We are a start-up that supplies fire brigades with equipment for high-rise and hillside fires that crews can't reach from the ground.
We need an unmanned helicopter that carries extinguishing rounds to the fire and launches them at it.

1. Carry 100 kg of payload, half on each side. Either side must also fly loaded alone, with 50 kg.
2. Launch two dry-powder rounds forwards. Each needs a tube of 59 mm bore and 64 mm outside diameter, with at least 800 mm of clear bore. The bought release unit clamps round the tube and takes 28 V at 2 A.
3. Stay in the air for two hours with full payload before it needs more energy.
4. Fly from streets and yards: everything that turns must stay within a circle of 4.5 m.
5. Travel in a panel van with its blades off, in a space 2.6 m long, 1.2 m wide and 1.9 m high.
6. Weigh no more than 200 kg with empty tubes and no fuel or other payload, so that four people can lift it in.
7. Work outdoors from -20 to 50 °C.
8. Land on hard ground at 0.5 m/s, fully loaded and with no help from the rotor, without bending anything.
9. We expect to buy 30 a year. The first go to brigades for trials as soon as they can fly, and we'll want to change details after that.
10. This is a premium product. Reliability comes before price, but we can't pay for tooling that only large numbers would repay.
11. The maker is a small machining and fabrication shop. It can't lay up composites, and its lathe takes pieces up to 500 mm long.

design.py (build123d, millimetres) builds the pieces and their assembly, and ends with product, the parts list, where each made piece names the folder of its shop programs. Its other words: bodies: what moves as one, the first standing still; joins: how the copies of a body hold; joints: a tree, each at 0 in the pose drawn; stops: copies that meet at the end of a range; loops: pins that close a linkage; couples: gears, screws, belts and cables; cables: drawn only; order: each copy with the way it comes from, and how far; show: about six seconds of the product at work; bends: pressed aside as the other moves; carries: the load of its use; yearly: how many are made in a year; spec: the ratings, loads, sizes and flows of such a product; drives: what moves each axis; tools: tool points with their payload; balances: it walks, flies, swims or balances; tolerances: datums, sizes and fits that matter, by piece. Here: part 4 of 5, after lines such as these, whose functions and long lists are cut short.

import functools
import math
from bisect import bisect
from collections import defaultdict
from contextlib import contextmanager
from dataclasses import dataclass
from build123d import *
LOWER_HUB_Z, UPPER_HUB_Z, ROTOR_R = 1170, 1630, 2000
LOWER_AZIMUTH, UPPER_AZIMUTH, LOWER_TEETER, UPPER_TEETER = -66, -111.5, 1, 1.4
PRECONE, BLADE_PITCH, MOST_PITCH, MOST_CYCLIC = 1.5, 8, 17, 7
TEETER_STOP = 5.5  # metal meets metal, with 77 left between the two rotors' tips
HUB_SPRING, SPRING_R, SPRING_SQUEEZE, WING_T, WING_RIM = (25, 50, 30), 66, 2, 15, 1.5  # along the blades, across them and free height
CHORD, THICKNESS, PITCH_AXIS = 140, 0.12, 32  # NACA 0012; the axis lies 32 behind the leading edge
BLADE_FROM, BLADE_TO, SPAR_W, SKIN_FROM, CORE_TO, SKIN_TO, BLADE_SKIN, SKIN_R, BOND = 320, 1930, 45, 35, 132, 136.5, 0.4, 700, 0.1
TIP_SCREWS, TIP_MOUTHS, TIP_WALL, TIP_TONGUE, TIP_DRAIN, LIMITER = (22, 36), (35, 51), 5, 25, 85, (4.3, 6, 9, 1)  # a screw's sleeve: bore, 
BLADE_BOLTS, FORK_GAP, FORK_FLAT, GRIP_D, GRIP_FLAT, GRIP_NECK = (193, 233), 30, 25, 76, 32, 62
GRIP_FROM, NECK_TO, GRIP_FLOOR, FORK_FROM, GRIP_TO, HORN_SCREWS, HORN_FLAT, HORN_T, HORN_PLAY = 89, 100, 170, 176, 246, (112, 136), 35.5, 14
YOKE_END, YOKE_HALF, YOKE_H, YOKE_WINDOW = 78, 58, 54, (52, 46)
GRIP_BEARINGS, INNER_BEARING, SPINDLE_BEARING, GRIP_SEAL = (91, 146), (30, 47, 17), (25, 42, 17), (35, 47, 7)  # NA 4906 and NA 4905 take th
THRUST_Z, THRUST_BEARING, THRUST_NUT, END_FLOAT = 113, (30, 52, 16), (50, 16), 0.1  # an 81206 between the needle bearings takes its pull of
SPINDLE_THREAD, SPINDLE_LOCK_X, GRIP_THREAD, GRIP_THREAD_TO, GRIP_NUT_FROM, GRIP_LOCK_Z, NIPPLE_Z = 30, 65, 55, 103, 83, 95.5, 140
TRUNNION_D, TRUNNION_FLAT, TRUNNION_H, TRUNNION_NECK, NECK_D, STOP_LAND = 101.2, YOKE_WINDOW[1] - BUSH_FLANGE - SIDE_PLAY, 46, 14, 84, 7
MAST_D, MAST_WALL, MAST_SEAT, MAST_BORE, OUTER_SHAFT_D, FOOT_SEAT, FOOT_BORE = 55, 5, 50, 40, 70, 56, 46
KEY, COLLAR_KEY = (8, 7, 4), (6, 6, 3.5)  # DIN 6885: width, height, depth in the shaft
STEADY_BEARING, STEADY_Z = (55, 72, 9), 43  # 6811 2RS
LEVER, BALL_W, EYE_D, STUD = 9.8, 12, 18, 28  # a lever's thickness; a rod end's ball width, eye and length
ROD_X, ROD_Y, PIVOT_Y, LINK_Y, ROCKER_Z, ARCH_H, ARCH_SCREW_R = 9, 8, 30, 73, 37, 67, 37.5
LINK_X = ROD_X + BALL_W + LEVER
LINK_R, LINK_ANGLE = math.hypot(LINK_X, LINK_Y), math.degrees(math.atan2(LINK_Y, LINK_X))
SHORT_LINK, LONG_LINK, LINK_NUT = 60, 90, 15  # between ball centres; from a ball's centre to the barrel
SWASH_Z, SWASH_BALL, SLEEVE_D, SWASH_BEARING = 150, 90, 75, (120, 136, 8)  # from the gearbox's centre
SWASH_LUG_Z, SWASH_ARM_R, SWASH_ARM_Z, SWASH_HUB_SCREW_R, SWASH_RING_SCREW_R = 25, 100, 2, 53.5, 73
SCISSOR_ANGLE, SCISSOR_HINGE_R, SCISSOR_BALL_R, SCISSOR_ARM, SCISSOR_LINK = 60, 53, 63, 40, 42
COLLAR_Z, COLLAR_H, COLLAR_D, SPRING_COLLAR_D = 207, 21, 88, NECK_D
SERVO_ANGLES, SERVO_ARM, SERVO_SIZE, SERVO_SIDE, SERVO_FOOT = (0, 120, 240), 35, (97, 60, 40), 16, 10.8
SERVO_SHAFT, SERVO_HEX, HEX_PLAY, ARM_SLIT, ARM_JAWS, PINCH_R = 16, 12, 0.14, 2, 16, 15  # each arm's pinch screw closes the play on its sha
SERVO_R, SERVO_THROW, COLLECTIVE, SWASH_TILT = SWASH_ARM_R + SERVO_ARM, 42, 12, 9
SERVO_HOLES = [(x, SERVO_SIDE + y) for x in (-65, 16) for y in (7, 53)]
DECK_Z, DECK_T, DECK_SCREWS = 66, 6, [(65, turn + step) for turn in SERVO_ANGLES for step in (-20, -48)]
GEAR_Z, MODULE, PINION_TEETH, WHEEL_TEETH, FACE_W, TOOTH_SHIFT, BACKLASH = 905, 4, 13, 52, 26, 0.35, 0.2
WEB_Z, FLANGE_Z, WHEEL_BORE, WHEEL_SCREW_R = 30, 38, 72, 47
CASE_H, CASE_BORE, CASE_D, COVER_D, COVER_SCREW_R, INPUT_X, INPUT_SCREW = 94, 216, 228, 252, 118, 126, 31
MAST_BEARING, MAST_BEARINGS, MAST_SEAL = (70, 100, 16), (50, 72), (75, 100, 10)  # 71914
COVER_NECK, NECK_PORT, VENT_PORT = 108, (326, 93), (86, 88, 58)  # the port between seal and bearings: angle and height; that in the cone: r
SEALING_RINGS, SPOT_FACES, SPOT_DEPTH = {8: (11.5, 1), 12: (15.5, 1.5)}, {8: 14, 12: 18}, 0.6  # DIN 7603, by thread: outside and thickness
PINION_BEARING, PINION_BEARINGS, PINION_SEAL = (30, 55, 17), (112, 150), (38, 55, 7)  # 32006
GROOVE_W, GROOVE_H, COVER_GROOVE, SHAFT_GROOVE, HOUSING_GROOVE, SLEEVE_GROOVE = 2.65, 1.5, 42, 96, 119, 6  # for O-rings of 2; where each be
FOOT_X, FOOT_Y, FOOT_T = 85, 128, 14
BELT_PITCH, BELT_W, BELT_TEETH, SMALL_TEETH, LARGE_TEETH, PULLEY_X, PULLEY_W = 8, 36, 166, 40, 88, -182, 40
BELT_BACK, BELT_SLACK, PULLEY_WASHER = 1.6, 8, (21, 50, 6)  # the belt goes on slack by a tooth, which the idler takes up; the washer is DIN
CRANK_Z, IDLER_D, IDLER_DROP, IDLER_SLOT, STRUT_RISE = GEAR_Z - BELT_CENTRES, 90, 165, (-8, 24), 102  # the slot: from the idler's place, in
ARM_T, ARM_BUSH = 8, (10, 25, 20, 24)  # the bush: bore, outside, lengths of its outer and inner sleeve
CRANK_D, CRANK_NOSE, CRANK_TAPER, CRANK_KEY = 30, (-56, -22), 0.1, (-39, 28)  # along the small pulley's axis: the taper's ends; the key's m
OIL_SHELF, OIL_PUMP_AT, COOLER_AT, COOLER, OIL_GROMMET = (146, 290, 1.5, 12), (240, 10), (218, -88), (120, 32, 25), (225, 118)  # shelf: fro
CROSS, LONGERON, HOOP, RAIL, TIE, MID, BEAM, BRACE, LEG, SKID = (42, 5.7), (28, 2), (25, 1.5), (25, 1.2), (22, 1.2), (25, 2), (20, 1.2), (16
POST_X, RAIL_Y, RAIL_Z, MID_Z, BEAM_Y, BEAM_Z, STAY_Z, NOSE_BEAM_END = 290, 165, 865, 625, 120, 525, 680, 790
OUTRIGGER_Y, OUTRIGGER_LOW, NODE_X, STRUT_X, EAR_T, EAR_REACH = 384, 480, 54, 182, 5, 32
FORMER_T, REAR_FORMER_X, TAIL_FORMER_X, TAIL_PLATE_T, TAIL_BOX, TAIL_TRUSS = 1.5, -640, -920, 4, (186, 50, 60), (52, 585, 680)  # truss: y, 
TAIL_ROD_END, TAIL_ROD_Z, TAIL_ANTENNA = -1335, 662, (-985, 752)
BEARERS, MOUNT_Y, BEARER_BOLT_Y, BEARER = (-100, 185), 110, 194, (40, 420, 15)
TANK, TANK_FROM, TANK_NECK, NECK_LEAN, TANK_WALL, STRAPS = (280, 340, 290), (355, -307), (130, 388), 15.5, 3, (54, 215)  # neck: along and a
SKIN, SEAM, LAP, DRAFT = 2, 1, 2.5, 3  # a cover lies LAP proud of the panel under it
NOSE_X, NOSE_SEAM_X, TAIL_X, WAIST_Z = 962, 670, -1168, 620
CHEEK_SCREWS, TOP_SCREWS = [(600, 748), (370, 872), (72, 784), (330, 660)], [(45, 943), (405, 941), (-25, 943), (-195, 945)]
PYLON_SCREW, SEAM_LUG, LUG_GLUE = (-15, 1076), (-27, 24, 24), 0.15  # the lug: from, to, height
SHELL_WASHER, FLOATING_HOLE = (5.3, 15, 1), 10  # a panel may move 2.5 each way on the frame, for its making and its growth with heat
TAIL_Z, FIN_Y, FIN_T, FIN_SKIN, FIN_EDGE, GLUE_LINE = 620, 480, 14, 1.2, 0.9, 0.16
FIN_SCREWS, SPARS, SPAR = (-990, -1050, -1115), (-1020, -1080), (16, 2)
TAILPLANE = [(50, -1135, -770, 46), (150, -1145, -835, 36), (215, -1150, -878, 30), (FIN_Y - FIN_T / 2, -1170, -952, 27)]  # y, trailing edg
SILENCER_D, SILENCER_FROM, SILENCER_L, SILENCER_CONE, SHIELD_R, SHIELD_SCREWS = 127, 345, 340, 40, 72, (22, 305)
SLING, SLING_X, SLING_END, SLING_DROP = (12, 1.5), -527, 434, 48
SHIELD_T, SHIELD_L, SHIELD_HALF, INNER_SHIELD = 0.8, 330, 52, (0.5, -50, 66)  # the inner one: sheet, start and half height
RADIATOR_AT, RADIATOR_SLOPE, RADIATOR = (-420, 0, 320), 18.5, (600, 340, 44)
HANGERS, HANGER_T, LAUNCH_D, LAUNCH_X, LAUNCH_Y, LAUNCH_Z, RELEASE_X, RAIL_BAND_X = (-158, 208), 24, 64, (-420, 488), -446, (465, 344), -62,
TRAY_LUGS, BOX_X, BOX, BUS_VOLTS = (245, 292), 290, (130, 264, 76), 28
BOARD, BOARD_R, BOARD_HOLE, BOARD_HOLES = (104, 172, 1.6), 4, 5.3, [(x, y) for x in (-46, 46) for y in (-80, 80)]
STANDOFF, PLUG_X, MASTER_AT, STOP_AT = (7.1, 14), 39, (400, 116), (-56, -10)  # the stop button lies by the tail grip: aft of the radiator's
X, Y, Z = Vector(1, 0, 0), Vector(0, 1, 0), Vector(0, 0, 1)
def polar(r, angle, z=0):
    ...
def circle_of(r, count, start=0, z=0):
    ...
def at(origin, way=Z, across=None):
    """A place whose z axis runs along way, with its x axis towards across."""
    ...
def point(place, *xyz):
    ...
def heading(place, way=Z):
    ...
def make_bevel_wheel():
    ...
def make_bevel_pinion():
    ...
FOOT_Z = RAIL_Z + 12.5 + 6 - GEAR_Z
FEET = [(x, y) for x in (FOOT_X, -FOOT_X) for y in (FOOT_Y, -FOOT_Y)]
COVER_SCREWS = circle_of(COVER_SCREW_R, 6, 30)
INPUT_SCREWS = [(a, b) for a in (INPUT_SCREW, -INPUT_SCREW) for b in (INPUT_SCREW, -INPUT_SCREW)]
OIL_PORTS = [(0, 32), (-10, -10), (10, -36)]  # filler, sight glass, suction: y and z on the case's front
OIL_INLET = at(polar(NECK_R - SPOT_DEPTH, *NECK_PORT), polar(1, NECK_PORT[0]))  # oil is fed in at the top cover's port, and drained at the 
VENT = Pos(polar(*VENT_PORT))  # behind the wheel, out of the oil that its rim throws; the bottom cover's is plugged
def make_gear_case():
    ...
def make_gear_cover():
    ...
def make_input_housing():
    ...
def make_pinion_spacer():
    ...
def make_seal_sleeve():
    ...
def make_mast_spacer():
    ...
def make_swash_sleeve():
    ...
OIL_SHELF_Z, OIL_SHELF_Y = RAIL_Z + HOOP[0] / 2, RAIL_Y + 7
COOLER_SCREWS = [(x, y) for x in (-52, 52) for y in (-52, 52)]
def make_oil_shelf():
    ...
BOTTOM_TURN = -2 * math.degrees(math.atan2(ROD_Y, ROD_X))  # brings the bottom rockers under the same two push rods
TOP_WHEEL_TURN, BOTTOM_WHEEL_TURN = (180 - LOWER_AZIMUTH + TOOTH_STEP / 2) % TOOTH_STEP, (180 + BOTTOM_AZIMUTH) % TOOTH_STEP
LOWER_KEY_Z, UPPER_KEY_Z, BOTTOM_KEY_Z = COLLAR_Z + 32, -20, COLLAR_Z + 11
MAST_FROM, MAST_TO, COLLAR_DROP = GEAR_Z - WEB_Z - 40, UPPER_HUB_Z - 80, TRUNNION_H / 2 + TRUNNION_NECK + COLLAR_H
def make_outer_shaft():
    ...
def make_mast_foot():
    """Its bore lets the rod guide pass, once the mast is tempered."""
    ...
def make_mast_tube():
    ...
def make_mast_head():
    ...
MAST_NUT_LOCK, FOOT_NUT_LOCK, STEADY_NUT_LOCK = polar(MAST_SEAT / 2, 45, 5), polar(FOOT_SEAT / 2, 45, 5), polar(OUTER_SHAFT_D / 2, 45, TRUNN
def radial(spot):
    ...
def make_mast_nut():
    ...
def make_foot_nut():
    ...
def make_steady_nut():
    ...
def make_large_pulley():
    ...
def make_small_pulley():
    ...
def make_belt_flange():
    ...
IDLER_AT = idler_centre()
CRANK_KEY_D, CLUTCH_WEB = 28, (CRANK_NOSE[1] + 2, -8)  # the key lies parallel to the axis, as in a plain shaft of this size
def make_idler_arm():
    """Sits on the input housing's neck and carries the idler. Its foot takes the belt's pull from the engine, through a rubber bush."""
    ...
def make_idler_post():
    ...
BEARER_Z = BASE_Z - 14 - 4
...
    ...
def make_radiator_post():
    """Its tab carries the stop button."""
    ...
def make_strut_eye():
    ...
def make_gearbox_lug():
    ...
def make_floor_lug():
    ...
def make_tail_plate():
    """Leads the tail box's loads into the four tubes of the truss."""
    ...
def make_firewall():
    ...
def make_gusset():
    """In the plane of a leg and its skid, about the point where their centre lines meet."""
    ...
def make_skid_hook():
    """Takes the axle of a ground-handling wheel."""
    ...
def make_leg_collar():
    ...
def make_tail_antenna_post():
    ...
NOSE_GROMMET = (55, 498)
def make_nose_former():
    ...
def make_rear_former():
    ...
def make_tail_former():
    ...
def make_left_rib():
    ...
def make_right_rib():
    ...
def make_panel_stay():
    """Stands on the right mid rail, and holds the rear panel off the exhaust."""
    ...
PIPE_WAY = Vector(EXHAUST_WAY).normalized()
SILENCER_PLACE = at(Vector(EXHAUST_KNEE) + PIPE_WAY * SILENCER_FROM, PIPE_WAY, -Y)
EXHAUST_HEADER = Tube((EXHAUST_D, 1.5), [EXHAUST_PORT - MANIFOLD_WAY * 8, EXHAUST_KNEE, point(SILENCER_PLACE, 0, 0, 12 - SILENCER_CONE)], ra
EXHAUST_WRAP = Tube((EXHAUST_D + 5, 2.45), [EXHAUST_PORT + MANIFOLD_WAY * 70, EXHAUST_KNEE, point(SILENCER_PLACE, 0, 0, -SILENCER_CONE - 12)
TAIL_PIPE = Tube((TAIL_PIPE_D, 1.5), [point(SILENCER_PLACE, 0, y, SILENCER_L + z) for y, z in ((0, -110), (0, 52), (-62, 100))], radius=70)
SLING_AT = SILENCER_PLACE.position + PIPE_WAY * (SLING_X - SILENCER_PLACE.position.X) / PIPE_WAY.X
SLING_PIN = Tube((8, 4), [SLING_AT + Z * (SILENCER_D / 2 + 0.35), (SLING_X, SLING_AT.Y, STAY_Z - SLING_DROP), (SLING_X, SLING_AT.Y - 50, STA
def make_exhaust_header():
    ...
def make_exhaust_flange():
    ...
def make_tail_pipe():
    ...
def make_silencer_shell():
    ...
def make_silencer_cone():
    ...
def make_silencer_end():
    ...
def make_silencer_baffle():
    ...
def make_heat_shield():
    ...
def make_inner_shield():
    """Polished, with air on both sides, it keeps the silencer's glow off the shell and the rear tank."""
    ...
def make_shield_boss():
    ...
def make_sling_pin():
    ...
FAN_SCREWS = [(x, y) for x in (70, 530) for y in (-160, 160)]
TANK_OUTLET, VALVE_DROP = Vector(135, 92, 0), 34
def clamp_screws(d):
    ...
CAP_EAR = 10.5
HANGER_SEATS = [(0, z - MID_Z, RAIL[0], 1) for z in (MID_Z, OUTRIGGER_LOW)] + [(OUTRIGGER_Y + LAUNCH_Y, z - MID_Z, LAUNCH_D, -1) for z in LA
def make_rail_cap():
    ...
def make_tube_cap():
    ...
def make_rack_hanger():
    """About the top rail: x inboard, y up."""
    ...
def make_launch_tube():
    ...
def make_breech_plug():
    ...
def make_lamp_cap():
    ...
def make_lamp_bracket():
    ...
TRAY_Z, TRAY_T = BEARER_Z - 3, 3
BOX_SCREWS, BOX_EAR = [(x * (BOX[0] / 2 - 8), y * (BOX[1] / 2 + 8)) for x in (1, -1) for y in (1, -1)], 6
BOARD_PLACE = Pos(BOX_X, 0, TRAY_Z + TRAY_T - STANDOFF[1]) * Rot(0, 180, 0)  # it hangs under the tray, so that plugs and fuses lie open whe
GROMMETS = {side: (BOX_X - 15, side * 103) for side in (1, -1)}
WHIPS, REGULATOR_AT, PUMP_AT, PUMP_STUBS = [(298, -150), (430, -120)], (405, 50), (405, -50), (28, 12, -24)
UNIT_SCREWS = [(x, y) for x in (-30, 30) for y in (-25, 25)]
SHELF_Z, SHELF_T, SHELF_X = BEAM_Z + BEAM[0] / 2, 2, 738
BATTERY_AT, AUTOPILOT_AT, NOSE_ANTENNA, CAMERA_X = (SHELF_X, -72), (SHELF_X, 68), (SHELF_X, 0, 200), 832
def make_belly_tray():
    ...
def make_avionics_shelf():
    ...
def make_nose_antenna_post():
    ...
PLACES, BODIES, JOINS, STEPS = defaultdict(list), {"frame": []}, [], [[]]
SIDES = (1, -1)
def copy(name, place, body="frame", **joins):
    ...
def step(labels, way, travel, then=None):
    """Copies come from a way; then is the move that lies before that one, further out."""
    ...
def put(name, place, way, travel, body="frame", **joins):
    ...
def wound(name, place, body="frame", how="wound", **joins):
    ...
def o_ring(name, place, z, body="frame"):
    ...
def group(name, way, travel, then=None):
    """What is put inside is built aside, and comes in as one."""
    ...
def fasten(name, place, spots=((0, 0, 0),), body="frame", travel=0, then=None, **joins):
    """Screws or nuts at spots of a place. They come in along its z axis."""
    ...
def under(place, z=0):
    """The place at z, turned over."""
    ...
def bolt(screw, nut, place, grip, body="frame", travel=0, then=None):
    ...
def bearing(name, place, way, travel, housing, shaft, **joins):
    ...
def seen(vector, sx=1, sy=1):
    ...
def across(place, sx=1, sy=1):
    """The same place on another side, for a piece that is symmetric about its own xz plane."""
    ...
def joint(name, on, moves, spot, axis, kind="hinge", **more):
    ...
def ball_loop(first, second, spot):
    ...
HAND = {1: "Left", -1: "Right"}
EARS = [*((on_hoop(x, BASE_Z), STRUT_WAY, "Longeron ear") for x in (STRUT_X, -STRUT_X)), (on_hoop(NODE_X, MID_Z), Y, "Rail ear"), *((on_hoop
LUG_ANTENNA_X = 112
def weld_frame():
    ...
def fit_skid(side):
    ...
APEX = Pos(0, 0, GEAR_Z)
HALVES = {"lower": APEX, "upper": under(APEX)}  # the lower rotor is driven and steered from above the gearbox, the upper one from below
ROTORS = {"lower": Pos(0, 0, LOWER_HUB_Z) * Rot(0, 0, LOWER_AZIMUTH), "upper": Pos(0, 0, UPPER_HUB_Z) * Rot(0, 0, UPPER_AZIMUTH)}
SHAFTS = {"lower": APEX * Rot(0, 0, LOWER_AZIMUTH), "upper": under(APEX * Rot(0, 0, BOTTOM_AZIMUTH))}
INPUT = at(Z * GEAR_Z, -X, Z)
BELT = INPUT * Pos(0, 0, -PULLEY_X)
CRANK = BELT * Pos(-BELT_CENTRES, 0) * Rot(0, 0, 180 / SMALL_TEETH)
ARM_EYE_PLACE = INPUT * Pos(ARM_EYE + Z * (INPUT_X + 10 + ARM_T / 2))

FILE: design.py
OIL_PUMP_PLACE, COOLER_PLACE = under(Pos(*OIL_PUMP_AT, OIL_SHELF_Z)), Pos(*COOLER_AT, OIL_SHELF_Z + OIL_SHELF[2])


def key(name, shaft, d, z, angle, body, size=KEY):
    seat = shaft * at(polar(d / 2 - size[2], angle, z), polar(1, angle), Z)
    return put(name, seat, heading(seat), 10, body)


def oil_fitting(name, seat, d, travel=14):
    """On a copper ring, on a flat face."""
    fasten(f"Sealing ring {d}", seat)
    fasten(name, seat * Pos(0, 0, SEALING_RINGS[d][1]), travel=travel)


def gearbox_half(rotor):
    half, shaft, body, out = HALVES[rotor], SHAFTS[rotor], f"{rotor} shaft", heading(HALVES[rotor])
    low, high = MAST_BEARINGS
    with group(f"{rotor} cover", out, 850):
        cover = put("Gear cover", half, out, 30)
        o_ring("Cover O-ring", half, COVER_GROOVE)
        bearing("Mast bearing", half * Pos(0, 0, low), -out, 40, "frame", body)
        with group(f"{rotor} shaft and wheel", -out, 300):
            if rotor == "lower":
                put("Outer shaft", shaft, out, 30, body)
            else:
                foot = put("Mast foot", shaft, out, 30, body)
                mast = put("Mast tube", Pos(0, 0, MAST_FROM), Z, 50, body, weld=foot)
                put("Mast head", ROTORS[rotor], Z, 30, body, weld=mast)
                put("Rod guide", Pos(0, 0, ROD_GUIDE_Z) * Rot(0, 0, UPPER_AZIMUTH), -Z, ROD_GUIDE_Z - BOTTOM_ARCH_Z + 40, body, glue=mast)
            wheel = shaft * Rot(0, 0, TOP_WHEEL_TURN if rotor == "lower" else BOTTOM_WHEEL_TURN)
            put("Bevel wheel", wheel, -out, 30 if rotor == "lower" else 830, body)
            fasten("Locking screw M8x16", under(wheel, WEB_Z), circle_of(WHEEL_SCREW_R, 6), body)
        put("Mast spacer", half * Pos(0, 0, low + MAST_BEARING[2]), out, 250, body)
        bearing("Mast bearing", half * Pos(0, 0, high), out, 240, "frame", body)
        put("Mast seal", half * Pos(0, 0, COVER_NECK - MAST_SEAL[2]), out, 220, press=cover)
        o_ring("Shaft O-ring", half, SHAFT_GROOVE, body)
        put("Swash sleeve", half * Pos(0, 0, high + MAST_BEARING[2]), out, 220, body)
    fasten("Locking screw M6x20", half * Pos(0, 0, CASE_H / 2 + 8), COVER_SCREWS)
    oil_fitting("Vent plug" if rotor == "lower" else "Oil plug", half * VENT, 12, 20)


def build_gearbox():
    with group("gearbox", Z, 260):
        put("Gear case", APEX, Z, 30)
        gearbox_half("upper")
        with group("pinion cartridge", -X, 70):
            housing = put("Input housing", INPUT, -X, 30)
            o_ring("Housing O-ring", INPUT, HOUSING_GROOVE)
            bearing("Pinion bearing", INPUT * Pos(0, 0, PINION_BEARINGS[0]), X, 30, "frame", "input")
            put("Bevel pinion", INPUT, X, 156, "input")
            put("Pinion spacer", INPUT * Pos(0, 0, PINION_BEARINGS[0] + PINION_BEARING[2]), -X, 125, "input")
            bearing("Pinion bearing", INPUT * Pos(0, 0, PINION_BEARINGS[1]), -X, 100, "frame", "input")
            put("Pinion seal", INPUT * Pos(0, 0, 176 - PINION_SEAL[2]), -X, 80, press=housing)
            with group("seal sleeve", -X, 90):
                sleeve = INPUT * Pos(0, 0, PINION_BEARINGS[1] + PINION_BEARING[2])
                put("Seal sleeve", sleeve, -X, 10, "input")
                o_ring("Sleeve O-ring", sleeve, SLEEVE_GROOVE, "input")
        with group("idler arm", -X, 120):
            arm = put("Idler arm", INPUT * Pos(0, 0, INPUT_X + 10), -X, 10)
            put("Arm bush", ARM_EYE_PLACE, -X, 20, press=arm)
        fasten("Locking screw M6x30", INPUT * Pos(0, 0, INPUT_X + 10 + ARM_T), INPUT_SCREWS)
        gearbox_half("lower")
        for name, (y, z) in zip(("Oil plug", "Sight glass", "Suction nipple"), OIL_PORTS):
            oil_fitting(name, at((COVER_SCREW_R, y, GEAR_Z + z), X), 12)
    for x, y in FEET:
        bolt("Bolt M10x35", "Lock nut M10", Pos(x, y, GEAR_Z + FOOT_Z + FOOT_T), FOOT_T + 6)
    put("Oil pump", OIL_PUMP_PLACE, -Z, 30)
    fasten("Locking button screw M5x10", under(OIL_PUMP_PLACE, -OIL_SHELF[2]), UNIT_SCREWS)
    put("Oil cooler", COOLER_PLACE, Z, 20)
    fasten("Locking button screw M5x10", under(COOLER_PLACE, -OIL_SHELF[2]), COOLER_SCREWS)
    put("Grommet", Pos(*OIL_GROMMET, OIL_SHELF_Z - (3 - OIL_SHELF[2]) / 2), Z, 8)
    joint("lower rotor", "frame", "lower shaft", Z * GEAR_Z, Z)
    joint("upper rotor", "frame", "upper shaft", Z * GEAR_Z, Z)
    joint("input", "frame", "input", INPUT.position, X)


# ---- Controls

def rod_end(centre, axis, toward, body, ball_body, travel=16):
    """A rod end whose ball lies on axis, screwed into what lies towards its stud."""
    way = (centre - toward).normalized()
    step([copy("Rod end", at(centre, way, Vector(axis).cross(way)), body), copy("Rod end ball", at(centre, Vector(axis).cross(way).cross(axis), Vector(axis).cross(way)), ball_body)], way, travel)


def end_with_nut(centre, axis, toward, stand_off, body, ball_body):
    way = (centre - toward).normalized()
    with group(f"{body} end {len(PLACES['Rod end']) + 1}", way, 18):
        rod_end(centre, axis, toward, body, ball_body)
        put("Jam nut", at(centre - way * stand_off, way), -way, 18, body)


def ball_screw(centre, axis, body):
    """Clamps a ball to the lever behind it; axis points to its head."""
    fasten("Locking screw M6x20", at(centre + Vector(axis) * BALL_W / 2, axis), body=body)


def link(name, barrel, length, way, first, second):
    """Two rod ends in a barrel, set by half turns of one end; each ball is given as (centre, axis towards its screw's head, body)."""
    a, b = first[0], second[0]
    with group(name, way, 12):
        put(barrel, at((a + b) / 2 - (b - a).normalized() * (length / 2 - LINK_NUT), b - a), Z, 10, name)
        for (centre, axis, body), other in ((first, b), (second, a)):
            end_with_nut(centre, axis, other, (b - a).length / 2 - length / 2 + LINK_NUT, name, body)
    for end in (first, second):
        ball_screw(*end)
    joint(name, first[2], name, a, b - a, "ball")
    ball_loop(name, second[2], b)


def bushed(name, place, body, middle=LEVER / 2):
    """A lever with the bush that its pivot runs in."""
    lever_copy = put(name, place, heading(place), 12, body)
    put("Pivot bush", place * Pos(0, 0, middle - 4), heading(place), 12, body, press=lever_copy)


def hinged_link(name, piece, hinge, axis, ball, ball_axis, on, to, way):
    """A link that swings about axis at hinge, with a rod end at ball."""
    with group(name, way, 50 if piece == "Guide link" else 34):
        bushed(piece, at(hinge, axis, ball - hinge), name, 0)
        end_with_nut(ball, ball_axis, hinge, LINK_NUT, name, to)
    fasten("Shoulder screw", at(hinge - axis * 5, -axis), body=on)
    joint(name, on, name, hinge, axis)
    ball_loop(name, to, ball)


def swash_centre(rotor):
    """The turning ring's place: its two link lugs lie along x."""
    return SHAFTS[rotor] * Rot(0, 0, LINK_ANGLE if rotor == "lower" else 0) * Pos(0, 0, SWASH_Z)


def fit_swashplate(rotor):
    half, out, turning, shaft = HALVES[rotor], heading(HALVES[rotor]), swash_centre(rotor), f"{rotor} shaft"
    ball, hub, ring = (f"{rotor} swash {part}" for part in ("ball", "hub", "ring"))
    fixed, reach = half * Pos(0, 0, SWASH_Z), 760 if rotor == "lower" else 100
    put("Servo deck", half * Pos(0, 0, DECK_Z), out, reach + 80)
    fasten("Locking screw M5x14", half * Pos(0, 0, DECK_Z + DECK_T), [polar(r, angle) for r, angle in DECK_SCREWS])
    oil_fitting("Feed nipple" if rotor == "lower" else "Drain plug", half * OIL_INLET, 8)
    for k, angle in enumerate(SERVO_ANGLES, 1):
        servo, name = half * servo_place(angle), f"{rotor} servo {k}"
        along = heading(servo, Y)
        with group(name, out, 50):
            step([copy("Servo", servo), copy("Servo output", servo, name)], out, 10)
            arm = servo * at((0, BALL_W / 2, 0), Y, -X)
            put("Servo arm", arm, -along, 14, name, clamp=f"Servo output-{len(PLACES['Servo'])}")
            fasten("Arm washer", under(arm), body=name)
            fasten("Locking button screw M5x12", under(arm, -SHELL_WASHER[2]), body=name)
            fasten("Locking screw M5x16", arm * at((-PINCH_R, ARM_JAWS / 2, LEVER / 2), Y), body=name)
        fasten("Locking screw M5x16", servo * Pos(0, 0, SERVO_FOOT - SERVO_SIZE[2] / 2), SERVO_HOLES, travel=50)
        joint(name, "frame", name, servo.position, along, range=[-SERVO_THROW, SERVO_THROW])
    with group(f"{rotor} swashplate", out, reach):
        put("Swash ring", fixed, out, 20, ring)
        bearing("Swash bearing", fixed * Pos(0, 0, -4), -out, 14, ring, hub)
        put("Swash retainer", fixed * Pos(0, 0, -6), -out, 10, ring)
        fasten("Locking screw M4x12", under(fixed, -6), circle_of(SWASH_RING_SCREW_R, 6, 30), ring)
        put("Swash hub", turning, out, 20, hub)
        put("Swash ball", turning, -out, 30, ball)
        put("Swash cap", turning, -out, 30, hub)
        fasten("Locking screw M4x16", under(turning, -8), circle_of(SWASH_HUB_SCREW_R, 4, -25), hub)
    joint(f"{rotor} collective", shaft, ball, fixed.position, out, "slide", range=[-COLLECTIVE, COLLECTIVE])
    joint(f"{rotor} cyclic", ball, hub, fixed.position, out, "ball", range=[-SWASH_TILT, SWASH_TILT])
    joint(f"{rotor} swash bearing", hub, ring, fixed.position, out)
    for k, angle in enumerate(SERVO_ANGLES, 1):
        spoke, servo, name = half * Rot(0, 0, angle), f"{rotor} servo {k}", f"{rotor} servo link {k}"
        low, high = point(half * servo_place(angle), -SERVO_ARM, 0, 0), point(spoke, SWASH_ARM_R, 0, SWASH_Z + SWASH_ARM_Z)
        radial, along = heading(spoke, X), heading(spoke, Y)
        if k == 1:  # the hinged link keeps the fixed ring from turning
            put("Shim", at(low + along * 5, along), -along, 6, servo)
            hinged_link(name, "Guide link", low, along, high, radial, servo, ring, radial - along)
            ball_screw(high, radial, ring)
        else:
            link(name, "Short barrel", SHORT_LINK, radial - along, (low, -along, servo), (high, radial, ring))


def fit_scissors(rotor):
    plane, shaft, arm = swash_centre(rotor) * Rot(0, 0, SCISSOR_ANGLE), f"{rotor} shaft", f"{rotor} scissor arm"
    hinge, ball, axis = point(plane, SCISSOR_HINGE_R, 0, COLLAR_Z + COLLAR_H / 2 - SWASH_Z), point(plane, SCISSOR_BALL_R, 0, SWASH_LUG_Z), heading(plane, Y)
    span = ball - hinge
    along = (SCISSOR_ARM ** 2 - SCISSOR_LINK ** 2 + span.length ** 2) / (2 * span.length)
    knee = hinge + span.normalized() * along + span.normalized().cross(axis) * math.sqrt(SCISSOR_ARM ** 2 - along ** 2)
    with group(arm, heading(plane, X), 20):
        bushed("Scissor arm", at(hinge + axis * 5, axis, knee - hinge), arm)
    fasten("Shoulder screw", at(hinge + axis * (SCISSOR_SIDE - 10), -axis), body=shaft)
    joint(arm, shaft, arm, hinge, axis)
    hinged_link(f"{rotor} scissor link", "Scissor link", knee, axis, ball, axis, arm, f"{rotor} swash hub", heading(plane, X))
    ball_screw(ball, axis, f"{rotor} swash hub")


# ---- Rotor heads and blades

TEETERS = {"lower": LOWER_TEETER, "upper": UPPER_TEETER}
PITCH_SWING = MOST_CYCLIC + math.ceil(TEETER_STOP * LINK_X / LINK_Y)  # teetering feathers the blades too, as the links stand off the hinge line


def yoke_place(rotor):
    return ROTORS[rotor] * Rot(0, -TEETERS[rotor], 0)


def horn_place(rotor, k):
    """x along the blade, y towards its leading edge."""
    return yoke_place(rotor) * Rot(0, 0, 180 * k) * Rot(0, -PRECONE, 0) * Rot(0 if rotor == "lower" else 180, 0, 0)


def blade_place(rotor, k):
    return horn_place(rotor, k) * Rot(BLADE_PITCH if rotor == "lower" else -BLADE_PITCH, 0, 0)


def ring_nut(name, place, lock, travel, body, screw=5):
    put(name, place, heading(place), travel, body)
    fasten(f"Set screw M5x{screw}", place * at(lock + radial(lock) * screw, radial(lock)), body=body)


def spring_collar(name, rotor, travel):
    place, shaft = ROTORS[rotor] * Pos(0, 0, -COLLAR_DROP), f"{rotor} shaft"
    collar = put(name, place, Z, travel, shaft)
    for side in SIDES:
        put("Hub spring", place * Pos(side * SPRING_R, 0, SPRING_SEAT), Z, 10, shaft, glue=collar)


def fit_hub(rotor):
    hub, yoke, shaft, body = ROTORS[rotor], yoke_place(rotor), f"{rotor} shaft", f"{rotor} yoke"
    reach = 560 if rotor == "lower" else 80
    with group(f"{rotor} hub", Z, reach):
        block_copy = put(f"{rotor.title()} trunnion", hub, Z, 20, shaft)
        for side in SIDES:
            fasten("Teeter bush", hub * at(Y * side * TRUNNION_FLAT, Y * side), body=shaft, press=block_copy)
        put("Yoke", yoke, Z, 70, body)
        for side in SIDES:
            put("Teeter pin", yoke * at(Y * side * YOKE_HALF, Y * side), heading(yoke, Y * side), 26, body)
    joint(f"{rotor} teeter", shaft, body, hub.position, -heading(hub, Y), range=[-TEETER_STOP - TEETERS[rotor], TEETER_STOP - TEETERS[rotor]], holds_by="load")
    if rotor == "lower":
        ring_nut("Steady nut", hub, STEADY_NUT_LOCK, reach, shaft)
        bearing("Steady bearing", hub * Pos(0, 0, STEADY_Z), Z, reach, shaft, "upper shaft", glue="Steady nut-1")
    else:
        ring_nut("Mast nut", hub * Pos(0, 0, TRUNNION_H / 2), MAST_NUT_LOCK, 14, shaft)
    for k in range(2):
        horn, name = horn_place(rotor, k), f"{rotor} grip {k + 1}"
        barrel, span = horn * at((0, 0, 0), X, -Z), heading(horn, X)
        spindle = put("Spindle", barrel, span, 30, body)
        with group(f"{name} nut", span, 90):
            nut = put("Grip nut", barrel, span, 10, name)
            bearing("Grip bearing", barrel * Pos(0, 0, GRIP_BEARINGS[0]), -span, 30, name, body, press=nut)
            put("Grip seal", under(barrel, GRIP_NUT_FROM + GRIP_SEAL[2]), -span, 10, name, press=nut)
        step([copy(f"Thrust bearing {ring} washer", barrel * Pos(0, 0, THRUST_Z), on) for ring, on in (("housing", name), ("shaft", body))], span, 55)
        ring_nut("Thrust nut", barrel * Pos(0, 0, THRUST_NUT_Z), THRUST_NUT_LOCK, 40, body, 10)
        bearing("Spindle bearing", barrel * Pos(0, 0, GRIP_BEARINGS[1]), span, 22, name, body)
        JOINS.extend([f"{seat} bearing inner ring-{len(PLACES['Spindle'])}", spindle, "press"] for seat in ("Grip", "Spindle"))
        put(f"{rotor.title()} grip", barrel, span, 90, name)
        fasten("Set screw M5x5", barrel * at((0, -GRIP_THREAD / 2 - 5, GRIP_LOCK_Z), -Y), body=name)
        fasten("Grease nipple", barrel * at((0, -GRIP_D / 2, NIPPLE_Z), -Y), body=name)
        put("Pitch horn", horn, heading(horn, Y), 20, name)
        fasten("Locking screw M6x20", horn * at(Y * HORN_BACK, Y, X), [(x, 0, 0) for x in HORN_SCREWS], name)
        joint(f"{rotor} pitch {k + 1}", body, name, horn.position, span * (1 if rotor == "lower" else -1), range=[-PITCH_SWING - BLADE_PITCH, MOST_PITCH + PITCH_SWING - BLADE_PITCH])
    for tip, way in YOKE_LOCKS:
        fasten("Set screw M5x10", yoke * at(tip + way * 10, way), body=body, travel=20)


def horn_ball(rotor, k):
    horn = horn_place(rotor, k)
    return point(horn, LINK_X, LINK_Y, 0), -heading(horn, X), f"{rotor} grip {k + 1}"


def swash_ball(rotor, spot):
    """The turning ring's ball that lies next to a spot."""
    centre = swash_centre(rotor)
    side = 1 if heading(centre, X).dot(spot) > 0 else -1
    return point(centre, side * LINK_R, 0, SWASH_LUG_Z), heading(centre, X * side), f"{rotor} swash hub"


ARCHES = {"top": ROTORS["upper"] * Pos(0, 0, TRUNNION_H / 2), "bottom": under(Pos(0, 0, BOTTOM_ARCH_Z) * Rot(0, 0, UPPER_AZIMUTH + BOTTOM_TURN))}


def fit_upper_controls():
    """Rockers under the gearbox work two push rods in the mast, and rockers over the upper hub work its horns."""
    halves = [{end: arch * Rot(0, 0, 180 * k) for end, arch in ARCHES.items()} for k in range(2)]
    rod_balls = [{end: point(side, ROD_X, -ROD_Y, ROCKER_Z) for end, side in sides.items()} for sides in halves]
    for k, (sides, balls) in enumerate(zip(halves, rod_balls)):
        rod = f"push rod {k + 1}"
        put("Push rod", Pos(balls["bottom"] + Z * LINK_NUT), Z, PUSH_ROD + 20, rod)
        for end, other in (("top", "bottom"), ("bottom", "top")):
            end_with_nut(balls[end], heading(sides[end], X), balls[other], LINK_NUT, rod, f"{end} rocker {k + 1}")
    for arch in ARCHES.values():
        put("Arch", arch, heading(arch), 55, "upper shaft")
        fasten("Locking screw M5x22", arch * Pos(0, 0, 12.8), circle_of(ARCH_SCREW_R, 4, 45), "upper shaft", 60)
    for k, (sides, balls) in enumerate(zip(halves, rod_balls)):
        rod = f"push rod {k + 1}"
        for end, side in sides.items():
            rocker, out = f"{end} rocker {k + 1}", heading(side, X)
            pivot = side * at((ROD_X + BALL_W / 2, -PIVOT_Y, ROCKER_Z), X, -Y)
            with group(rocker, out, 14):
                bushed("Rocker", pivot, rocker)
            fasten("Shoulder screw", pivot * Pos(0, 0, LEVER + 0.1), body="upper shaft")
            fasten("Locking screw M6x20", at(balls[end] - out * BALL_W / 2, -out), body=rocker, travel=70)
            joint(rocker, "upper shaft", rocker, pivot.position, out)
            tip = point(side, LINK_X, -LINK_Y, ROCKER_Z), out, rocker
            if end == "top":
                link(f"upper pitch link {k + 1}", "Short barrel", SHORT_LINK, -heading(side, Y), tip, horn_ball("upper", k))
            else:
                link(f"bottom link {k + 1}", "Long barrel", LONG_LINK, swash_ball("upper", tip[0])[1], tip, swash_ball("upper", tip[0]))
        joint(rod, f"top rocker {k + 1}", rod, balls["top"], Z, "ball")
        ball_loop(rod, f"bottom rocker {k + 1}", balls["bottom"])


def build_heads():
    for rotor in ROTORS:
        fit_swashplate(rotor)
    for angle in (0, 180):
        key("Hub key", SHAFTS["lower"], OUTER_SHAFT_D, LOWER_KEY_Z, angle, "lower shaft")
    spring_collar("Top collar", "lower", 600)
    key("Collar key", SHAFTS["upper"], FOOT_SEAT, BOTTOM_KEY_Z - 1, 0, "upper shaft", COLLAR_KEY)
    put("Bottom collar", SHAFTS["upper"] * Pos(0, 0, COLLAR_Z), -Z, 40, "upper shaft")
    ring_nut("Foot nut", SHAFTS["upper"] * Pos(0, 0, COLLAR_Z + COLLAR_H), FOOT_NUT_LOCK, 14, "upper shaft")
    for rotor in ROTORS:
        fit_scissors(rotor)
    fit_hub("lower")
    for k in range(2):
        low = swash_ball("lower", horn_ball("lower", k)[0])
        link(f"lower pitch link {k + 1}", "Long barrel", LONG_LINK, heading(horn_place("lower", k), (-0.1, 1, 0)), horn_ball("lower", k), low)
    for angle in (0, 180):
        key("Hub key", ROTORS["upper"], MAST_SEAT, UPPER_KEY_Z, angle, "upper shaft")
    spring_collar("Spring collar", "upper", 110)
    fit_hub("upper")
    fit_upper_controls()


def fit_blade(rotor, k):
    """The blades are tracked by their links, and balanced as a pair with shot that is glued into the tips before these are bonded in."""
    place, body = blade_place(rotor, k), f"{rotor} grip {k + 1}"
    span, aft, up = heading(place, X), -heading(place, Y), place * Rot(0 if rotor == "lower" else 180, 0, 0)
    with group(f"{rotor} blade {k + 1}", span, 80):
        spar = put("Blade spar", place, span, 20, body)
        core = put("Blade core", place, aft, 20, body, glue=spar)
        cuff = put("Blade cuff", place, aft, 20, body, glue=[spar, core])
        edge, sheets = put("Blade edge", place, aft, 20, body, glue=core), []
        for side, name, turn in ((1, "Left", Pos()), (-1, "Right", Pos(BLADE_FROM + BLADE_TO, 0) * Rot(0, 180, 0))):
            sheets.append(put("Blade skin", place * turn, heading(place) * side, 20, body, glue=[spar, core, edge]))
            put(f"{name} hand root plate", place, heading(place) * side, 20, body, glue=[spar, cuff, sheets[-1]])
        put("Blade tip", place, span, TIP_TONGUE + 10, body, glue=[spar, *sheets])
        for name, z in (("Limiter", 0), ("Locking screw M4x16", LIMITER[3])):
            fasten(name, place * at((BLADE_TO + TIP_WALL + z, PITCH_AXIS, 0), X, -Y), [(s, 0, 0) for s in TIP_SCREWS], body, ROTOR_R - BLADE_TO + 16)
    for x in BLADE_BOLTS:
        head, foot = up * Pos(x, 0, FORK_FLAT), under(up * Pos(x, 0, -FORK_FLAT))
        fasten("Washer M10", head, body=body)
        fasten("Blade bolt", head * Pos(0, 0, 2), body=body, travel=70)
        fasten("Washer M8", foot, body=body)
        fasten("Lock nut M8", foot * Pos(0, 0, 1.6), body=body)


# ---- Engine and belt

def fit_engine():
    block_place = Pos(0, 0, CRANK_Z)
    key("Pulley key", INPUT, PINION_BEARING[0], PULLEY_W / 2 - PULLEY_X, 0, "input")
    with group("large pulley", -X, 73):
        put("Freewheel", BELT, -X, 10, "input")
        put("Large pulley", BELT, -X, 45, "input")
        fasten("Locking screw M6x16", BELT * Pos(0, 0, PULLEY_W), circle_of(33, 6), "input")
    fasten("Pulley washer", BELT * Pos(0, 0, PULLEY_W + 1), body="input", travel=32)
    fasten("Lock nut M20", BELT * Pos(0, 0, PULLEY_W + 1 + PULLEY_WASHER[2]), body="input", travel=26)
    with group("power unit", -Z, 300):
        step([copy("Engine", block_place), copy("Crankshaft", CRANK, "crank")], Z, 10)
        key("Crank key", CRANK, CRANK_KEY_D, CRANK_KEY[0], 0, "crank")
        put("Clutch", CRANK, -X, 40, "crank")
        fasten("Locking screw M12x35", CRANK * Pos(0, 0, CLUTCH_WEB[1]), body="crank", travel=60)
        put("Belt flange", CRANK * Pos(0, 0, -2), -X, 20, "crank")
        put("Small pulley", CRANK, -X, 20, "crank")
        put("Belt flange", CRANK * Pos(0, 0, PULLEY_W), -X, 10, "crank")
        fasten("Locking screw M8x55", CRANK * Pos(0, 0, PULLEY_W + 2), circle_of(32, 4), "crank")
        for x in BEARERS:
            with group(f"bearer at {x}", -Z, 20):
                put("Engine bearer", Pos(x, 0, BEARER_Z), Z, 10)
                fasten("Engine mount", Pos(x, 0, BEARER_Z), [(0, side * MOUNT_Y) for side in SIDES])
            fasten("Locking screw M8x20", Pos(x, 0, CRANK_Z + ENGINE_FOOT_Z + 12), [(0, side * MOUNT_Y) for side in SIDES])
    for x in BEARERS:
        for side in SIDES:
            fasten("Locking screw M8x16", Pos(x, side * BEARER_BOLT_Y, BEARER_Z + 4), travel=60)
    fasten("Locking screw M10x40", ARM_EYE_PLACE * Pos(0, 0, ARM_BUSH[3] / 2), then=(0, 320, -40))
    for x in CARBURETTORS:
        put("Air filter", at((x, 154, CRANK_Z - 5), Y), Y, 30, clamp="Engine-1")
    wound("Belt", BELT * Pos(0, 0, (PULLEY_W - BELT_W) / 2))  # laid over the small pulley's flange, then slid onto the large pulley
    idler = BELT * Pos(IDLER_AT)
    put("Idler post", idler * Pos(0, 0, PULLEY_X + INPUT_X + 18), -X, 45)
    step([copy("Idler hub", idler), copy("Idler roller", idler, "idler")], -X, 45)
    bolt("Bolt M8x100", "Lock nut M8", under(idler, PULLEY_X + INPUT_X + 10), PULLEY_W - PULLEY_X - INPUT_X - 10)
    joint("engine", "frame", "crank", CRANK.position, X)
    joint("idler", "frame", "idler", idler.position, X)


STOP_PLACE = at(RADIATOR_EYE + Vector(STOP_AT[0], -EAR_T / 2, STOP_AT[1]), -Y, X)


def switch(name, seat, thick):
    put(name, seat, heading(seat), 35)
    put("Switch nut", under(seat, -thick), -heading(seat), 30)


def fit_systems():
    switch("Stop button", STOP_PLACE, EAR_T)
    with group("radiator", -Z - X * 0.3, 40):
        put("Radiator", RADIATOR_PLACE, Z, 10)
        shroud = RADIATOR_PLACE * Pos(0, 0, -RADIATOR[2] / 2)
        put("Fan shroud", shroud, -heading(shroud), 20)
        fasten("Locking button screw M5x10", under(shroud, -4), FAN_SCREWS)
    for spot, side in ((RADIATOR_FOOT + Y * (RADIATOR_EAR_Y + 6), 1), (RADIATOR_FOOT - Y * (RADIATOR_EAR_Y + 6), -1), (RADIATOR_EYE - Y * (EAR_T / 2 + 6), -1)):
        bolt("Bolt M6x20", "Lock nut M6", at(spot, Y * side), 6 + EAR_T)
    for place, beams in zip(TANK_PLACES, (["Nose beam-1", "Nose beam-2"], ["Left tail beam-1", "Right tail beam-1"])):
        with group(f"tank {len(PLACES['Tank']) + 1}", Z, 400):
            tank = put("Tank", place, Z, 10)
            bush = put("Tank bush", place * Pos(TANK_OUTLET), -Z, 14, press=tank)
            put("Tank valve", place * Pos(TANK_OUTLET), -Z, 20, press=bush)
        for x in STRAPS:
            wound("Tank strap", place * Pos(x, 0), tie=[tank, *beams])
    tray, box = Pos(0, 0, TRAY_Z), Pos(BOX_X, 0, TRAY_Z - BOX[2])
    with group("belly tray", -Z, 80):
        put("Belly tray", tray, Z, 10)
        for side, spot in GROMMETS.items():
            put(f"{HAND[side]} cable entry", tray * Pos(spot), Z, 8, press="Belly tray-1")
        for name, spot in (("Regulator", REGULATOR_AT), ("Fuel pump", PUMP_AT)):
            put(name, tray * Pos(*spot, TRAY_T), Z, 10)
            fasten("Locking button screw M5x10", under(tray * Pos(spot)), UNIT_SCREWS)
        fasten("Clinch nut", tray * Pos(BOX_X, 0, TRAY_T), BOX_SCREWS, press="Belly tray-1")
        fasten("Standoff", under(tray * Pos(BOX_X, 0), TRAY_T), BOARD_HOLES, travel=20, press="Belly tray-1")
        switch("Master switch", under(tray * Pos(MASTER_AT)), TRAY_T)
    for x in TRAY_LUGS:
        for side in SIDES:
            bolt("Bolt M8x20", "Lock nut M8", under(Pos(x, side * BEARER_BOLT_Y, TRAY_Z)), TRAY_T + 4, travel=45)
    put("Power board", BOARD_PLACE, -Z, 30)
    fasten("Locking button screw M5x10", BOARD_PLACE * Pos(0, 0, BOARD[2]), BOARD_HOLES)
    put("Power box", box, -Z, 80)
    fasten("Locking button screw M5x12", under(box, BOX[2] - BOX_EAR), BOX_SCREWS)
    for name, spot, thick in (("Blade antenna", (*WHIPS[0], TRAY_Z), TRAY_T), ("Whip antenna", (*WHIPS[1], TRAY_Z), TRAY_T), ("Blade antenna", (LUG_ANTENNA_X, -BEARER_BOLT_Y, BEARER_Z), 4)):
        put(name, Pos(spot), -Z, 20)
        fasten("Lock nut M8", Pos(spot) * Pos(0, 0, thick), travel=45)
    shelf = Pos(0, 0, SHELF_Z)
    for side in SIDES:
        put("Grommet", at((NOSE_SEAM_X - FORMER_T, side * NOSE_GROMMET[0], NOSE_GROMMET[1]), X), X, 8)
    for name, spot in (("Battery", BATTERY_AT), ("Autopilot", AUTOPILOT_AT)):
        put(name, shelf * Pos(*spot, SHELF_T), X + Z * 0.2, 130)
        fasten("Locking button screw M5x10", under(shelf * Pos(spot)), UNIT_SCREWS)
    put("Nose antenna post", shelf * Pos(*NOSE_ANTENNA[:2], SHELF_T), X, 80)
    fasten("Locking button screw M5x10", under(shelf * Pos(NOSE_ANTENNA[:2])))
    put("Satellite antenna", under(shelf * Pos(NOSE_ANTENNA), SHELF_T), Z, 14)


# ---- Shell, tail, exhaust, outriggers and rack

def shell_screws(spots, side, depth=0):
    """Each on a wide washer, which rests on the highest places of the curved skin. They are only snug, so that the panel can slide; their patches lock them."""
    for x, angle in spots:
        seat, pace = skin_place(x, angle * side, depth), (skin_point(x, angle + 0.5) - skin_point(x, angle - 0.5)).length
        rim = [skin_place(x + p.X, (angle + p.Y / pace) * side, depth).position for d in (5.5 if depth else FLOATING_HOLE, SHELL_WASHER[1]) for p in circle_of(d / 2, 8)]
        seat *= Pos(0, 0, max((spot - seat.position).dot(heading(seat)) for spot in rim))
        fasten("Shell washer", seat)
        fasten(f"Locking button screw M5x{12 if depth else 10}", seat * Pos(0, 0, SHELL_WASHER[2]))

def close_shell():
    for side in SIDES:
        for part, start, end in (("front", 0, NOSE_SEAM_X), ("rear", TAIL_X, 0)):
            with group(f"{HAND[side].lower()} {part} panel", Y * side, 330 if part == "front" else 480):
                panel = put(f"{HAND[side]} {part} panel", Pos(), Y * side, 10)
                for x, angle in lap_screws(CHEEK_SCREWS + TOP_SCREWS):
                    if start < x < end:
                        fasten("Bonded nut", under(skin_place(x, angle * side, SKIN + 0.05)), glue=panel)
                if side > 0 and part == "front":
                    put("Blister", Pos(), Y, 30, glue=panel)
            shell_screws([spot for spot in frame_screws(side) if start < spot[0] < end], side)
        put(f"{HAND[side]} cheek cover", Pos(), (0, side, 0.3), 60)
        shell_screws(lap_screws(CHEEK_SCREWS), side, -LAP)
    put("Nose cone", Pos(), X, 220)
    with group("front top cover", (1, 0, 0.08), 300):
        cover = put("Front top cover", Pos(), Z, 10)
        for side in SIDES:
            lug = put(f"{HAND[side]} seam lug", Pos(), (0, -side, -0.5), 20, glue=cover)
            for x, angle in lap_screws([PYLON_SCREW]):
                fasten("Bonded nut", under(skin_place(x, angle * side, 2 * SKIN - LAP + 2 * LUG_GLUE)), glue=lug)
    step([copy("Rear top cover", Pos())], Z - X, 6, (-300, 0, 20))
    for side in SIDES:
        shell_screws([spot for spot in PANEL_SCREWS if spot[0] > NOSE_SEAM_X], side)
        shell_screws(lap_screws([*TOP_SCREWS, PYLON_SCREW]), side, -LAP)
    for k, place in enumerate(TANK_PLACES, 1):
        put("Filler cap", place * NECK, heading(place * NECK), 40, press=f"Tank-{k}")  # its lever swells the plug in the neck
    put("Camera", Pos(CAMERA_X, 0, SHELF_Z), -Z, 60)
    put("Satellite antenna", under(Pos(TAIL_ANTENNA[0], 0, TAIL_ANTENNA[1])), Z, 14)
    put("Tail cap", Pos(), -X, 180, glue="Tail rod-1")
    collar = at((TAIL_X - 24, 0, TAIL_ROD_Z), -X, Z)
    put("Shaft collar", collar, -X, 150)
    fasten("Set screw M6x8", collar * at((TIE[0] / 2 + 8, 0, 7.5), X))
    put("Tail grip", at((TAIL_ROD_END + 124, 0, TAIL_ROD_Z), -X), -X, 125, press="Tail rod-1")


def fit_tail(side):
    out, wing = Y * side, Pos() if side > 0 else Pos(0, 0, 2 * TAIL_Z) * Rot(180, 0, 0)
    with group(f"{HAND[side].lower()} tailplane", out, SPAR_END):
        root = put(f"{HAND[side]} tailplane root", Pos(), out, 10)
        plane = put("Tailplane", wing, out, 10, glue=root)
        fasten("Insert", at((0, side * TAILPLANE[-1][0], TAIL_Z), out, X), [(x, 0, 0) for x in FIN_SCREWS], press=plane)  # melted in
    fasten("Locking button screw M5x20", under(Pos(0, side * SPAR_SCREW_Y, TAIL_Z - 11)), [(x, 0, 0) for x in SPARS])
    fin = at((0, side * FIN_Y, TAIL_Z), -Y, X)
    with group(f"{HAND[side].lower()} fin", out, 20):
        rib = put("Fin rib", fin, Y, 10)
        right = put("Right fin skin", fin, -Y, 12, glue=rib)
        put("Left fin skin", fin, Y, 12, glue=[rib, right])
    fasten("Locking button screw M5x22", at((0, side * (FIN_Y + FIN_T / 2), TAIL_Z), out, X), [(x, 0, 0) for x in FIN_SCREWS])


def fit_exhaust():
    with group("exhaust", MANIFOLD_WAY, 260):
        shell = put("Silencer shell", SILENCER_PLACE, Z, 10)
        put("Silencer baffle", SILENCER_PLACE * Pos(0, 0, 30), -PIPE_WAY, 40, weld=shell)
        cone = put("Silencer cone", SILENCER_PLACE, -PIPE_WAY, 10, weld=shell)
        end = put("Silencer end", SILENCER_PLACE * Pos(0, 0, SILENCER_L), PIPE_WAY, 10, weld=shell)
        put("Tail pipe", TAIL_PIPE.place, PIPE_WAY, 120, weld=end)
        header = put("Exhaust header", EXHAUST_HEADER.place, -PIPE_WAY, 20, weld=cone)
        put("Exhaust flange", PORT, -MANIFOLD_WAY, 16, weld=header)
        wound("Exhaust wrap", EXHAUST_WRAP.place, tie=header)
        put("Sling pin", SLING_PIN.place, Z, 10, weld=shell)
        for name, turn, thick in (("Heat shield", 0, SHIELD_T), ("Inner shield", 180, INNER_SHIELD[0])):
            place = SILENCER_PLACE * Pos(0, 0, 5) * Rot(0, 0, turn)
            side = place * at((SHIELD_R, 0, 0), X, Z)
            for z in SHIELD_SCREWS:
                put("Shield boss", under(side * Pos(z, 0, -0.2)), heading(side), 10, weld=shell)
            put(name, place, heading(side), 60)
            fasten("Shield screw M5x8", side * Pos(0, 0, thick), [(z, 0, 0) for z in SHIELD_SCREWS])
    for spot in PORT_SCREWS:
        fasten("Wired screw M8x20", PORT * Pos(0, 0, 6), [spot], then=X.cross(MANIFOLD_WAY) * 90)
    put("Exhaust hanger", at((SLING_X, SLING_AT.Y - 18, STAY_Z), -Y, X), -Y, 40, press=["Sling arm-1", "Sling pin-1"])


def fit_outrigger(side):
    hand = HAND[side]
    top_rail = LEFT_TOP_RAIL if side > 0 else RIGHT_TOP_RAIL
    with group(f"{hand.lower()} outrigger", seen(STAY_WAY, 1, side), 150):
        low = put("Low rail", across(LOW_RAIL.place, 1, side), Z, 10)
        braces = [("Outrigger post", OUTRIGGER_POST), ("Front brace", FRONT_BRACE), ("Rear brace", REAR_BRACE), *([("Aft brace", AFT_BRACE)] if side > 0 else [])]
        braces = [put(name, across(spec.place, 1, side), Z, 20, weld=low) for name, spec in braces]
        top = put(f"{hand} top rail", across(top_rail.place, 1, side), Z, 20, weld=braces)
        members = [("Outrigger strut", across(OUTRIGGER_STRUT.place, end, side), low) for end in SIDES] + [("Outrigger tie", across(OUTRIGGER_TIE.place, 1, side), top)]
        members += [(f"{hand} {end} stay", outrigger_stay(k, side).place, [low, braces[k + 1]]) for k, end in enumerate(("front", "rear"))]
        for name, place, rail in members:
            member = put(name, place, -heading(place), 20, weld=rail)
            put("Strut eye", at(point(place, 0, 0, -EYE_NECK) - X * EAR_T / 2, X, heading(place)), -heading(place), 20, weld=member)
        for spec, rail in ((LOW_RAIL, low), (top_rail, top)):
            for corner, way in zip(spec.corners, (-X, X)):
                fasten("Rail plug", at(seen(corner, 1, side), way), press=rail)
    for spot, way, name in EARS:
        eye = at(seen(spot + way * EAR_REACH, 1, side) - X * EAR_T / 2, -X)
        bolt("Bolt M6x20", "Lock nut M6", eye, 2 * EAR_T, travel=28, then=None if name == "Longeron ear" else (0, 120 * side, -92) if way != Y else (0, 170, -280) if side > 0 else (150, -50, -280))


def fit_rack():
    hangers = [at((x, -OUTRIGGER_Y, MID_Z), X, Y) for x in HANGERS]

    def cap(name, hanger, seat, held):
        x, y, d, side = seat
        place = hanger * Pos(x, y) * Rot(0, 0, 0 if side > 0 else 180)
        put(name, place, Y * side, 14 if side > 0 else 40, clamp=held)
        for y in clamp_screws(d):
            fasten("Locking screw M6x20", place * at((CAP_EAR, y, 0), X), **({"travel": 40, "then": (0, 0, -160)} if held == rails[1] else {}))

    rails, names = ["Right top rail-1", "Low rail-2"], []
    for hanger in hangers:
        names.append(put("Rack hanger", hanger, -Y, 30, clamp=rails))
        for seat, rail in zip(HANGER_SEATS, rails):
            cap("Rail cap", hanger, seat, rail)
    for k, (z, seat) in enumerate(zip(LAUNCH_Z, HANGER_SEATS[2:]), 1):
        breech = at((LAUNCH_X[0], LAUNCH_Y, z), X, Z)
        with group(f"launcher {k}", -Y, 70):
            barrel = put("Launch tube", breech, Z, 10, clamp=names)
            put("Release unit", breech * Pos(0, 0, RELEASE_X - LAUNCH_X[0]), -X, 400, clamp=barrel)
            put("Breech plug", under(breech), -X, 20, glue=barrel)
        for hanger in hangers:
            cap("Tube cap", hanger, seat, barrel)
    wound("Rail band", at((RAIL_BAND_X - 12, -OUTRIGGER_Y, MID_Z), X), tie=rails[0])


weld_frame()
LAMPS = {side: fit_skid(side) for side in SIDES}
build_gearbox()
build_heads()
fit_engine()
fit_systems()
close_shell()
for hand_side in SIDES:
    fit_tail(hand_side)
fit_exhaust()
for hand_side in SIDES:
    fit_outrigger(hand_side)
fit_rack()
for blade_rotor in ROTORS:
    for blade_number in range(2):
        fit_blade(blade_rotor, blade_number)


def copies(name, piece):
    return [place * piece for place in PLACES[name]]


if __name__ == "__main__":
    assembly = Compound(children=[
        *copies("Cross tube", make_cross_tube()),  # Cross tube
        *copies("Longeron", make_longeron()),  # Longeron
        *copies("Hoop", make_hoop()),  # Hoop
        *copies("Mid rail", make_mid_rail()),  # Mid rail
        *copies("Lower diagonal", make_lower_diagonal()),  # Lower diagonal
        *copies("Upper diagonal", make_upper_diagonal()),  # Upper diagonal
        *copies("Tank tie", make_tank_tie()),  # Tank tie
        *copies("Nose beam", make_nose_beam()),  # Nose beam
        *copies("Beam strut", make_beam_strut()),  # Beam strut
        *copies("Left tail beam", make_left_tail_beam()),  # Left tail beam
        *copies("Right tail beam", make_right_tail_beam()),  # Right tail beam
        *copies("Left tail stay", make_left_tail_stay()),  # Left tail stay
        *copies("Right tail stay", make_right_tail_stay()),  # Right tail stay
        *copies("Sling arm", make_sling_arm()),  # Sling arm
        *copies("Tail plate", make_tail_plate()),  # Tail plate
        *copies("Tail box", make_tail_box()),  # Tail box
        *copies("Tail spar", make_tail_spar()),  # Tail spar
        *copies("Tail rod", make_tail_rod()),  # Tail rod
        *copies("Tail antenna post", make_tail_antenna_post()),  # Tail antenna post
        *copies("Gearbox lug", make_gearbox_lug()),  # Gearbox lug
        *copies("Floor lug", make_floor_lug()),  # Floor lug
        *copies("Longeron ear", make_longeron_ear()),  # Longeron ear
        *copies("Rail ear", make_rail_ear()),  # Rail ear
        *copies("Radiator ear", make_radiator_ear()),  # Radiator ear
        *copies("Radiator post", make_radiator_post()),  # Radiator post
        *copies("Firewall", make_firewall()),  # Firewall
        *copies("Nose former", make_nose_former()),  # Nose former
        *copies("Rear former", make_rear_former()),  # Rear former
        *copies("Tail former", make_tail_former()),  # Tail former
        *copies("Left rib", make_left_rib()),  # Left rib
        *copies("Right rib", make_right_rib()),  # Right rib
        *copies("Panel stay", make_panel_stay()),  # Panel stay
        *copies("Oil shelf", make_oil_shelf()),  # Oil shelf
        *copies("Avionics shelf", make_avionics_shelf()),  # Avionics shelf
        *copies("Skid", make_skid()),  # Skid
        *copies("Left hand leg", make_left_hand_leg()),  # Left hand leg
        *copies("Right hand leg", make_right_hand_leg()),  # Right hand leg
        *copies("Gusset", make_gusset()),  # Gusset
        *copies("Skid hook", make_skid_hook()),  # Skid hook
        *copies("Left top rail", make_left_top_rail()),  # Left top rail
        *copies("Right top rail", make_right_top_rail()),  # Right top rail
        *copies("Low rail", make_low_rail()),  # Low rail
        *copies("Outrigger post", make_outrigger_post()),  # Outrigger post
        *copies("Front brace", make_front_brace()),  # Front brace
        *copies("Rear brace", make_rear_brace()),  # Rear brace
        *copies("Aft brace", make_aft_brace()),  # Aft brace
        *copies("Outrigger tie", make_outrigger_tie()),  # Outrigger tie
        *copies("Outrigger strut", make_outrigger_strut()),  # Outrigger strut
        *copies("Left front stay", make_left_front_stay()),  # Left front stay
        *copies("Right front stay", make_right_front_stay()),  # Right front stay
        *copies("Left rear stay", make_left_rear_stay()),  # Left rear stay
        *copies("Right rear stay", make_right_rear_stay()),  # Right rear stay
        *copies("Strut eye", make_strut_eye()),  # Strut eye
        *copies("Gear case", make_gear_case()),  # Gear case
        *copies("Gear cover", make_gear_cover()),  # Gear cover
        *copies("Input housing", make_input_housing()),  # Input housing
        *copies("Large pulley", make_large_pulley()),  # Large pulley
        *copies("Small pulley", make_small_pulley()),  # Small pulley
        *copies("Idler arm", make_idler_arm()),  # Idler arm
        *copies("Idler post", make_idler_post()),  # Idler post
        *copies("Lower trunnion", make_lower_trunnion()),  # Lower trunnion
        *copies("Upper trunnion", make_upper_trunnion()),  # Upper trunnion
        *copies("Yoke", make_yoke()),  # Yoke
        *copies("Lower grip", make_lower_grip()),  # Lower grip
        *copies("Upper grip", make_upper_grip()),  # Upper grip
        *copies("Grip nut", make_grip_nut()),  # Grip nut
        *copies("Pitch horn", make_pitch_horn()),  # Pitch horn
        *copies("Left hand root plate", make_left_hand_root_plate()),  # Left hand root plate
        *copies("Right hand root plate", make_right_hand_root_plate()),  # Right hand root plate
        *copies("Arch", make_arch()),  # Arch
        *copies("Rocker", make_rocker()),  # Rocker
        *copies("Scissor arm", make_scissor_arm()),  # Scissor arm
        *copies("Scissor link", make_scissor_link()),  # Scissor link
        *copies("Servo arm", make_servo_arm()),  # Servo arm
        *copies("Guide link", make_guide_link()),  # Guide link
        *copies("Short barrel", make_short_barrel()),  # Short barrel
        *copies("Long barrel", make_long_barrel()),  # Long barrel
        *copies("Swash hub", make_swash_hub()),  # Swash hub
        *copies("Swash cap", make_swash_cap()),  # Swash cap
        *copies("Swash ring", make_swash_ring()),  # Swash ring
        *copies("Top collar", make_top_collar()),  # Top collar
        *copies("Bottom collar", make_bottom_collar()),  # Bottom collar
        *copies("Spring collar", make_spring_collar()),  # Spring collar
        *copies("Rack hanger", make_rack_hanger()),  # Rack hanger
        *copies("Rail cap", make_rail_cap()),  # Rail cap
        *copies("Tube cap", make_tube_cap()),  # Tube cap
        *copies("Launch tube", make_launch_tube()),  # Launch tube
        *copies("Breech plug", make_breech_plug()),  # Breech plug
        *copies("Nose antenna post", make_nose_antenna_post()),  # Nose antenna post
        *copies("Leg collar", make_leg_collar()),  # Leg collar
        *copies("Lamp bracket", make_lamp_bracket()),  # Lamp bracket
        *copies("Lamp cap", make_lamp_cap()),  # Lamp cap
        *copies("Engine bearer", make_engine_bearer()),  # Engine bearer
        *copies("Servo deck", make_servo_deck()),  # Servo deck
        *copies("Swash ball", make_swash_ball()),  # Swash ball
        *copies("Belly tray", make_belly_tray()),  # Belly tray
        *copies("Belt flange", make_belt_flange()),  # Belt flange
        *copies("Swash retainer", make_swash_retainer()),  # Swash retainer
        *copies("Blade spar", make_blade_spar()),  # Blade spar
        *copies("Blade skin", make_blade_skin()),  # Blade skin
        *copies("Blade edge", make_blade_edge()),  # Blade edge
        *copies("Blade core", make_blade_core()),  # Blade core
        *copies("Bevel wheel", make_bevel_wheel()),  # Bevel wheel
        *copies("Bevel pinion", make_bevel_pinion()),  # Bevel pinion
        *copies("Swash sleeve", make_swash_sleeve()),  # Swash sleeve
        *copies("Seal sleeve", make_seal_sleeve()),  # Seal sleeve
        *copies("Outer shaft", make_outer_shaft()),  # Outer shaft
        *copies("Mast foot", make_mast_foot()),  # Mast foot
        *copies("Mast tube", make_mast_tube()),  # Mast tube
        *copies("Mast head", make_mast_head()),  # Mast head
        *copies("Mast nut", make_mast_nut()),  # Mast nut
        *copies("Foot nut", make_foot_nut()),  # Foot nut
        *copies("Steady nut", make_steady_nut()),  # Steady nut
        *copies("Mast spacer", make_mast_spacer()),  # Mast spacer
        *copies("Pinion spacer", make_pinion_spacer()),  # Pinion spacer
        *copies("Thrust nut", make_thrust_nut()),  # Thrust nut
        *copies("Spindle", make_spindle()),  # Spindle
        *copies("Teeter pin", make_teeter_pin()),  # Teeter pin
        *copies("Push rod", make_push_rod()),  # Push rod
        *copies("Heat shield", make_heat_shield()),  # Heat shield
        *copies("Inner shield", make_inner_shield()),  # Inner shield
        *copies("Shield boss", make_shield_boss()),  # Shield boss
        *copies("Sling pin", make_sling_pin()),  # Sling pin
        *copies("Exhaust header", make_exhaust_header()),  # Exhaust header
        *copies("Exhaust flange", make_exhaust_flange()),  # Exhaust flange
        *copies("Tail pipe", make_tail_pipe()),  # Tail pipe
        *copies("Silencer shell", make_silencer_shell()),  # Silencer shell
        *copies("Silencer cone", make_silencer_cone()),  # Silencer cone
        *copies("Silencer end", make_silencer_end()),  # Silencer end
        *copies("Silencer baffle", make_silencer_baffle()),  # Silencer baffle
        *copies("Rod guide", make_rod_guide()),  # Rod guide
        *copies("Hub spring", make_hub_spring()),  # Hub spring
        *copies("Left front panel", make_left_front_panel()),  # Left front panel
